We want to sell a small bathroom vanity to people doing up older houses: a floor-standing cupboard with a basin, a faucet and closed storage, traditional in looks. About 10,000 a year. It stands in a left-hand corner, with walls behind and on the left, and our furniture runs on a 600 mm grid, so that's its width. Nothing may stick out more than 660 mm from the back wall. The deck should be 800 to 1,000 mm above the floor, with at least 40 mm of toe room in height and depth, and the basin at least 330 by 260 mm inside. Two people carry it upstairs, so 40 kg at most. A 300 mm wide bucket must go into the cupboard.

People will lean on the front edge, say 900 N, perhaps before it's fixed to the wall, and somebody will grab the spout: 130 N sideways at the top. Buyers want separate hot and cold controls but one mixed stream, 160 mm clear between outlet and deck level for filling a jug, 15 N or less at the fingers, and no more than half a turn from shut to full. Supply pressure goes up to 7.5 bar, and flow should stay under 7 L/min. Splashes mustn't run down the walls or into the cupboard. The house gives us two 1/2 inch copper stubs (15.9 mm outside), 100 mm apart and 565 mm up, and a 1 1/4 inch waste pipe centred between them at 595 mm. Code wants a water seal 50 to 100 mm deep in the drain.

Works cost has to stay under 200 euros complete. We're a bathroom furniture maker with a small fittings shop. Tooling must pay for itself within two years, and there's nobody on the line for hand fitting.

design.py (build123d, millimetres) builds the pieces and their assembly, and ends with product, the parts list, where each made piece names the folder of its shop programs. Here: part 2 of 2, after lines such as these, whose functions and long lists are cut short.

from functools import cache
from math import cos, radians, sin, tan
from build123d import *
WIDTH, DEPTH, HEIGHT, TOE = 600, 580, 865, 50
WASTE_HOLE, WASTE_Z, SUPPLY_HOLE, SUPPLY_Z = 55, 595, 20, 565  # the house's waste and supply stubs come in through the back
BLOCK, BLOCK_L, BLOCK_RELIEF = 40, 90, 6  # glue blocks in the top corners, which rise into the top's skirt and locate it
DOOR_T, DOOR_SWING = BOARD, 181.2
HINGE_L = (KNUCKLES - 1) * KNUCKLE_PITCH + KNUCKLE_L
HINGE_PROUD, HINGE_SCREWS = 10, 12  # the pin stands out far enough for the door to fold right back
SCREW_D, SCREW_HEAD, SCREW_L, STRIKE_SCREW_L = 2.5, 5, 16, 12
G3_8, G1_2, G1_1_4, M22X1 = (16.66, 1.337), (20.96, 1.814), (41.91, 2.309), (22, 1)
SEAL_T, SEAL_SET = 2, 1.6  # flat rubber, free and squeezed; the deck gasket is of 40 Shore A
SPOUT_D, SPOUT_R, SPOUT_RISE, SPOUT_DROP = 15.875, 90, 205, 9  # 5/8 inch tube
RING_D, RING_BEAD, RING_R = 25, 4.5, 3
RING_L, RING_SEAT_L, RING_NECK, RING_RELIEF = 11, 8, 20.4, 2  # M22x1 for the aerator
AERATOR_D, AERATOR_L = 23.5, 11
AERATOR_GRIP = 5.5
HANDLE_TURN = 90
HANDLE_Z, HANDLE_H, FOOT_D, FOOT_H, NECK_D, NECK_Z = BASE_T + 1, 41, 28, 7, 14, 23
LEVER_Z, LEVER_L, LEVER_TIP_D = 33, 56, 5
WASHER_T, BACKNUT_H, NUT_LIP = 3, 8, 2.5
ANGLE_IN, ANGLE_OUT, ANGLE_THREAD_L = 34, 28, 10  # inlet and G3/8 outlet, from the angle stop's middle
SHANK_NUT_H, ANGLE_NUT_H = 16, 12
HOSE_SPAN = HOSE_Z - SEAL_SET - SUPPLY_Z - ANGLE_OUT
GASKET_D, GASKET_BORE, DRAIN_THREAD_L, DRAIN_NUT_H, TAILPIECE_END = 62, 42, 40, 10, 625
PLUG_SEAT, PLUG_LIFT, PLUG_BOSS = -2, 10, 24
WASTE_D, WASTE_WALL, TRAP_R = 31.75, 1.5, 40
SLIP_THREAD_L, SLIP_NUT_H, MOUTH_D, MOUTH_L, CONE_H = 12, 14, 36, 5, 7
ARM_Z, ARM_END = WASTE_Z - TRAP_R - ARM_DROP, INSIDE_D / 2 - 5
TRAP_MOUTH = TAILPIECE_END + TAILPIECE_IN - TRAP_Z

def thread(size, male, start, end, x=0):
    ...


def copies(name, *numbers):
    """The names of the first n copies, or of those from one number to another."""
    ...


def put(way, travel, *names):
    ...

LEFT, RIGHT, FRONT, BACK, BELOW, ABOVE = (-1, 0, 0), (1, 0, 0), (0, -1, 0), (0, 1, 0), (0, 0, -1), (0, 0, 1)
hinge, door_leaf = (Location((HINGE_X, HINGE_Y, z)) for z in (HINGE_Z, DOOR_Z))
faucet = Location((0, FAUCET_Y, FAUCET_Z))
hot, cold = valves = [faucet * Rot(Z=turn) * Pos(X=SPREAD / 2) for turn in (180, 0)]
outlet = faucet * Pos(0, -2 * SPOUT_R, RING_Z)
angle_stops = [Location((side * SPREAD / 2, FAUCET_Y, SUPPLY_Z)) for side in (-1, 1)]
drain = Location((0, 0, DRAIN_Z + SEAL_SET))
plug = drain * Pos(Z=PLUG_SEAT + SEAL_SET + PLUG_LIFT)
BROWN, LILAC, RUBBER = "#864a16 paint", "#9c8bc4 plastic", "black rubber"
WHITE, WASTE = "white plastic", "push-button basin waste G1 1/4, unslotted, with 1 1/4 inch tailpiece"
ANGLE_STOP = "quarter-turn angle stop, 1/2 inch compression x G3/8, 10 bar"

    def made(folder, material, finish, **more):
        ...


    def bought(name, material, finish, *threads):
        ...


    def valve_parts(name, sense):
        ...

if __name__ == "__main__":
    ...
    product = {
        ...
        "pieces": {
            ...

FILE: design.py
            "Outlet ring": made("outlet_ring", "brass CW724R", "chrome", threads=[thread(M22X1, True, 0, RING_L - RING_BEAD - RING_RELIEF)]),
            "Handle": made("handle", "zinc", "chrome"),
            "Handle cap": made("handle_cap", "ABS", "chrome"),
            "Sealant": bought("clear sanitary silicone sealant", "silicone", "clear"),
            "Dowel": bought("fluted dowel 6 x 30", "beech", "beech"),
            "Hinge screw": {"bought": f"WOOD {SCREW_D}x{SCREW_L}", "finish": "stainless steel"},
            "Catch screw": {"bought": f"WOOD {SCREW_D}x{SCREW_L}", "finish": "stainless steel"},
            "Strike screw": {"bought": f"WOOD {SCREW_D}x{STRIKE_SCREW_L}", "finish": "stainless steel"},
            "Handle screw": {"bought": "ISO4762 M4x10", "finish": "stainless steel"},
            "Lock washer": bought("DIN 7980 M4 spring lock washer, 7 x 4.1 x 1.2", "stainless spring steel 301", "stainless steel"),  # drawn flat and closed
            "Catch": bought("magnetic door catch 46 x 16 x 14 with slotted flange, 20 N", "ABS", "brown plastic"),
            "Strike": bought("strike plate of the magnetic catch", "stainless steel 430", "stainless steel"),
            **valve_parts("Hot", "anticlockwise"),
            **valve_parts("Cold", "clockwise"),
            "Seat seal": bought("EPDM seat seal 14.5 x 11 x 2", "rubber EPDM", RUBBER),
            "O-ring": {"bought": "ORING 17x1.5", "material": "rubber EPDM"},
            "Aerator": bought("pressure-compensating aerator M22x1, 5.7 L/min", "brass CW724R", "chrome", thread(M22X1, False, AERATOR_L, AERATOR_L - AERATOR_GRIP - SEAL_SET)),
            "Aerator washer": bought("EPDM washer 20.5 x 15 x 2", "rubber EPDM", RUBBER),
            "Mounting washer": bought("DIN 125 M22 brass washer, 39 x 23 x 3", "brass C260", "brass"),
            "Mounting nut": bought("DIN 431 brass backnut G1/2", "brass CW617N", "brass", thread(G1_2, False, 0, -BACKNUT_H)),
            "Supply seal": bought("EPDM washer for G1/2 unions, 18.4 x 11 x 2", "rubber EPDM", RUBBER),
            "Supply hose": {**bought("braided EPDM tap connector G1/2 x G3/8, 300 long, 10 bar, lead-free", "stainless steel 304", "stainless steel",
                                     thread(G1_2, False, SHANK_NUT_H - NUT_LIP, 0), thread(G3_8, False, NUT_LIP - ANGLE_NUT_H - HOSE_SPAN, -HOSE_SPAN)), "grams": 110},
            "Hose seal": bought("EPDM washer for G3/8 unions, 14.5 x 8 x 2", "rubber EPDM", RUBBER),
            "Angle stop": bought(ANGLE_STOP, "brass CW724R", "chrome", thread(G3_8, True, ANGLE_OUT, ANGLE_OUT - ANGLE_THREAD_L)),
            "Stop valve": bought(ANGLE_STOP, "brass CW724R", "chrome"),
            "Drain": bought(WASTE, "brass CW617N", "chrome", thread(G1_1_4, True, 0, -DRAIN_THREAD_L)),
            "Drain plug": bought(WASTE, "brass CW617N", "chrome"),
            "Plug seal": bought(WASTE, "rubber EPDM", RUBBER),
            "Drain gasket": bought("EPDM washer for basin wastes, 62 x 42 x 2", "rubber EPDM", RUBBER),
            "Drain nut": bought("flanged brass backnut G1 1/4", "brass CW617N", "brass", thread(G1_1_4, False, 0, -DRAIN_NUT_H)),
            "Trap bend": bought("J-bend of a 1 1/4 inch tubular P-trap, with telescoping inlet", "PP", WHITE, thread(G1_1_4, True, TRAP_MOUTH, TRAP_MOUTH - SLIP_THREAD_L),
                                thread(G1_1_4, True, SLIP_THREAD_L, 0, x=2 * TRAP_R)),
            "Wall arm": bought("flanged wall tube of a 1 1/4 inch tubular P-trap", "PP", WHITE),
            "Trap adapter": bought("trap adapter, 1 1/4 inch DWV socket x slip joint", "PVC", WHITE, thread(G1_1_4, True, 0, -SLIP_THREAD_L)),
            "Trap seal": bought("EPDM washer for 1 1/4 inch traps, 38 x 28.75 x 2", "rubber EPDM", RUBBER),
            "Cone washer": bought("EPDM slip-joint cone washer 1 1/4 inch", "rubber EPDM", RUBBER),
            "Slip nut": bought("slip nut G1 1/4", "PP", WHITE, thread(G1_1_4, False, SLIP_NUT_H - NUT_LIP, 0)),
        },
        "bodies": {
            "cabinet": [],
            "door": ["Door panel-1", *copies("Long moulding", 2), *copies("Short moulding", 2), "Door leaf-1", "Strike-1",
                     *copies("Hinge screw", HINGE_SCREWS + 1, 2 * HINGE_SCREWS), *copies("Strike screw", 2)],
            "hot handle": ["Hot spindle-1", "Handle-1", "Lock washer-1", "Handle screw-1", "Handle cap-1"],
            "cold handle": ["Cold spindle-1", "Handle-2", "Lock washer-2", "Handle screw-2", "Handle cap-2"],
            "plug": ["Drain plug-1", "Plug seal-1"],
            "hot stop": ["Stop valve-1"],
            "cold stop": ["Stop valve-2"],
        },
        "joins": [
            *[[side, panel, "glue"] for side in ("Left side-1", "Right side-1") for panel in ("Front-1", "Back-1", "Floor-1", "Toe board-1")],
            *[["Floor-1", panel, "glue"] for panel in ("Front-1", "Back-1", "Toe board-1")],
            *[[name, panel, "glue"] for k, name in enumerate(copies("Dowel", 4)) for panel in ("Toe board-1", "Left side-1" if k < 2 else "Right side-1")],
            *[[name, panel, "glue"] for k, name in enumerate(copies("Corner block", 4)) for panel in ("Front-1" if k < 2 else "Back-1", "Right side-1" if k in (1, 2) else "Left side-1")],
            ["Door stop-1", "Front-1", "glue"],
            *[[name, "Door panel-1", "glue"] for name in copies("Long moulding", 2) + copies("Short moulding", 2)],
            # The top is bedded in silicone on the painted rim and on the corner blocks
            *[["Countertop-1", name, "glue"] for name in ("Left side-1", "Right side-1", "Front-1", "Back-1", *copies("Corner block", 4))],
            ["Hinge pin-1", "Fixed leaf-1", "stake"],
            *[[name, "Faucet base-1", "solder"] for name in ("Stem-1", "Stem-2", "Collar-1")],  # silver-brazed by torch, before the spout goes in
            *[[name, "Spout-1", "solder"] for name in ("Collar-1", "Outlet ring-1")],  # lead-free soft solder, which leaves the tube its temper
            *[[f"Handle cap-{k}", f"Handle-{k}", "press"] for k in (1, 2)],
            *[[f"Cone washer-{k}", tube, "clamp"] for k, tube in ((1, "Drain-1"), (2, "Wall arm-1"))],  # the slip nut wedges the washer onto the tube
        ],
        "joints": [
            # The magnet holds the door only when shut; elsewhere it swings freely on its upright pin
            {"name": "door", "type": "hinge", "on": "cabinet", "moves": "door", "at": hinge.position, "axis": BELOW, "range": [0, DOOR_SWING], "holds_by": ["Strike-1", "Catch-1"]},
            # The friction of a cartridge's discs and seals keeps any setting
            {"name": "hot", "type": "hinge", "on": "cabinet", "moves": "hot handle", "at": hot.position, "axis": ABOVE, "range": [0, HANDLE_TURN], "holds_by": ["Hot spindle-1", "Hot cartridge-1"]},
            {"name": "cold", "type": "hinge", "on": "cabinet", "moves": "cold handle", "at": cold.position, "axis": BELOW, "range": [0, HANDLE_TURN], "holds_by": ["Cold spindle-1", "Cold cartridge-1"]},
            *[{"name": name, "type": "hinge", "on": "cabinet", "moves": name, "at": place.position, "axis": BACK, "range": [0, 90], "holds_by": [f"Stop valve-{k}", f"Angle stop-{k}"]}
              for k, name, place in zip((1, 2), ("hot stop", "cold stop"), angle_stops)],
            # The waste's click mechanism holds the plug up or down
            {"name": "plug", "type": "slide", "on": "cabinet", "moves": "plug", "at": plug.position, "axis": BELOW, "range": [0, PLUG_LIFT], "holds_by": ["Drain plug-1", "Drain-1"]},
        ],
        "stops": [
            {"joint": "door", "at": 0, "between": ["Door panel-1", "Door stop-1"]},
            {"joint": "door", "at": DOOR_SWING, "between": ["Short moulding-1", "Front-1"]},
            *[{"joint": name.lower(), "at": at, "between": [f"{name} spindle-1", f"{name} cartridge-1"]} for name in ("Hot", "Cold") for at in (0, HANDLE_TURN)],
        ],
        "order": [
            {"put": ["Left side-1"]},
            put(RIGHT, 40, *copies("Dowel", 2)),
            put(RIGHT, 40, "Toe board-1"),
            put(RIGHT, 40, *copies("Dowel", 3, 4)),
            put(RIGHT, 40, "Floor-1"),
            put(BACK, 40, "Back-1"),
            put(RIGHT, 40, "Right side-1"),

            put(FRONT, 40, "Front-1"),

            put(ABOVE, BLOCK_L, *copies("Corner block", 4)),
            put(BACK, 30, "Door stop-1"),
            put(LEFT, 30, "Catch-1"),
            put(LEFT, 30, *copies("Catch screw", 2)),
            put(RIGHT, 30, "Fixed leaf-1"),
            put(RIGHT, 30, *copies("Hinge screw", HINGE_SCREWS)),
            {"group": "faucet body", "steps": [
                {"put": ["Faucet base-1"]},
                put(ABOVE, 80, *copies("Stem", 2)),
                put(ABOVE, 20, "Collar-1"),
                put(ABOVE, 30, "Spout-1"),
                put(BELOW, 20, "Outlet ring-1")]},
            {"group": "faucet", "steps": [
                {"put": ["@faucet body"]},
                put(ABOVE, 40, *copies("Seat seal", 2), *copies("O-ring", 2)),
                put(ABOVE, 40, "Hot cartridge-1", "Hot spindle-1"),
                put(ABOVE, 40, "Cold cartridge-1", "Cold spindle-1"),
                put(ABOVE, 40, *copies("Handle", 2)),
                put(ABOVE, 30, *copies("Lock washer", 2)),
                put(ABOVE, 30, *copies("Handle screw", 2)),
                put(ABOVE, 20, *copies("Handle cap", 2)),
                put(BELOW, 20, "Aerator washer-1"),
                put(BELOW, 20, "Aerator-1"),
                put(BELOW, 60, "Deck gasket-1")]},
            {"group": "top", "steps": [
                {"put": ["Countertop-1"]},
                put(ABOVE, 70, "@faucet"),
                put(BELOW, 50, *copies("Mounting washer", 2)),
                put(BELOW, 50, *copies("Mounting nut", 2)),
                put(ABOVE, 30, "Drain gasket-1"),
                put(ABOVE, 300, "Drain-1", "Drain plug-1", "Plug seal-1"),
                put(BELOW, 130, "Drain gasket-2"),
                put(BELOW, 130, "Drain nut-1"),
                put(BELOW, 20, *copies("Supply seal", 2)),
                put(BELOW, 30, *copies("Supply hose", 2))]},
            # On site the cabinet is set over the house's three stubs, which then take the angle stops and the trap adapter
            *[put(FRONT, 600, f"Angle stop-{k}", f"Stop valve-{k}") for k in (1, 2)],
            put(FRONT, 600, "Trap adapter-1"),
            put(ABOVE, 20, *copies("Hose seal", 2)),
            {"group": "arm", "steps": [
                {"put": ["Wall arm-1"]},
                {"put": ["Slip nut-3"], "along": "Wall arm-1"},
                put(BACK, 60, "Slip nut-2"),
                put(BACK, 60, "Cone washer-2")]},
            put(FRONT, 600, "@arm"),
            put(ABOVE, 300, "@top"),  # straight down over the corner blocks; the hoses are then screwed to the angle stops
            {"put": ["Sealant-1"], "in_place": "poured"},
            {"group": "trap", "steps": [
                {"put": ["Trap bend-1"]},
                put(ABOVE, 20, "Cone washer-1", "Trap seal-1"),
                put(ABOVE, 30, "Slip nut-1")]},
            {"put": ["@trap"], "path": [[0, 0, -60], [0, -450, 0]]},
            {"group": "door leaf", "steps": [
                {"put": ["Door panel-1"]},
                put(FRONT, 20, *copies("Long moulding", 2)),
                put(FRONT, 20, *copies("Short moulding", 2)),
                put(BACK, 20, "Strike-1"),
                put(BACK, 20, *copies("Strike screw", 2)),
                put(LEFT, 20, "Door leaf-1"),
                put(LEFT, 30, *copies("Hinge screw", HINGE_SCREWS + 1, 2 * HINGE_SCREWS))]},
            {"put": ["@door leaf"], "path": [[1.6, 0, 0], [0, -50, 0]]},
            put(ABOVE, HINGE_L + 20, "Hinge pin-1"),
        ],
        "show": [
            {"move": {"plug": PLUG_LIFT}, "seconds": 0.4},
            {"move": {"cold": 90}, "seconds": 0.7},
            {"move": {"hot": 90}, "seconds": 0.7},
            {"move": {"door": 105}, "seconds": 1.6},
            {"move": {"hot": 0, "cold": 0}, "seconds": 0.8},
            {"move": {"plug": 0}, "seconds": 0.4},
            {"move": {"door": 0}, "seconds": 1.4},
        ],
        # It stands by itself; the installer also screws its back to the wall
        "carries": [{"on": ["Countertop-1"], "newtons": 1000}, {"on": ["Floor-1"], "newtons": 200}],
        "spec": {
            "size": [WIDTH, None, None],
            "grams": 35000,
            "mates": [["Stem-1", "G1/2"], ["Stem-2", "G1/2"]],
            "work": [{"drive": name, "by": "finger", "out": name, "travel": HANDLE_TURN, "newtons": 400} for name in ("hot", "cold")],  # a cartridge's friction, in N mm
            "loads": [*[{"in": name, "bar": 8.6} for name in ("Faucet base-1", "Spout-1", *copies("Stem", 2), *copies("Supply hose", 2))],
                      {"on": "Spout-1", "newtons": 150, "way": RIGHT, "at": (faucet * Pos(0, -SPOUT_R, SPOUT_RISE + SPOUT_R)).position},
                      {"on": "Handle-2", "newtons": 150, "way": BELOW, "at": (cold * Pos(LEVER_L - 8, 0, HANDLE_Z + LEVER_Z)).position}],
            "flows": [
                *[{"of": "water", "bar": 8.6, "in": (place * Pos(Y=ANGLE_IN - 5)).position, "out": (outlet * Pos(Z=1)).position,
                   "open": {name: HANDLE_TURN}, "shut": {name: 0}, "bore": 4} for name, place in zip(("hot", "cold"), angle_stops)],
                {"of": "waste water", "bar": 0, "in": (drain * Pos(X=WASTE_D / 2, Z=PLUG_SEAT + 2)).position, "out": [0, ARM_END - 10, WASTE_Z], "bore": 25},
            ],
        },
    }
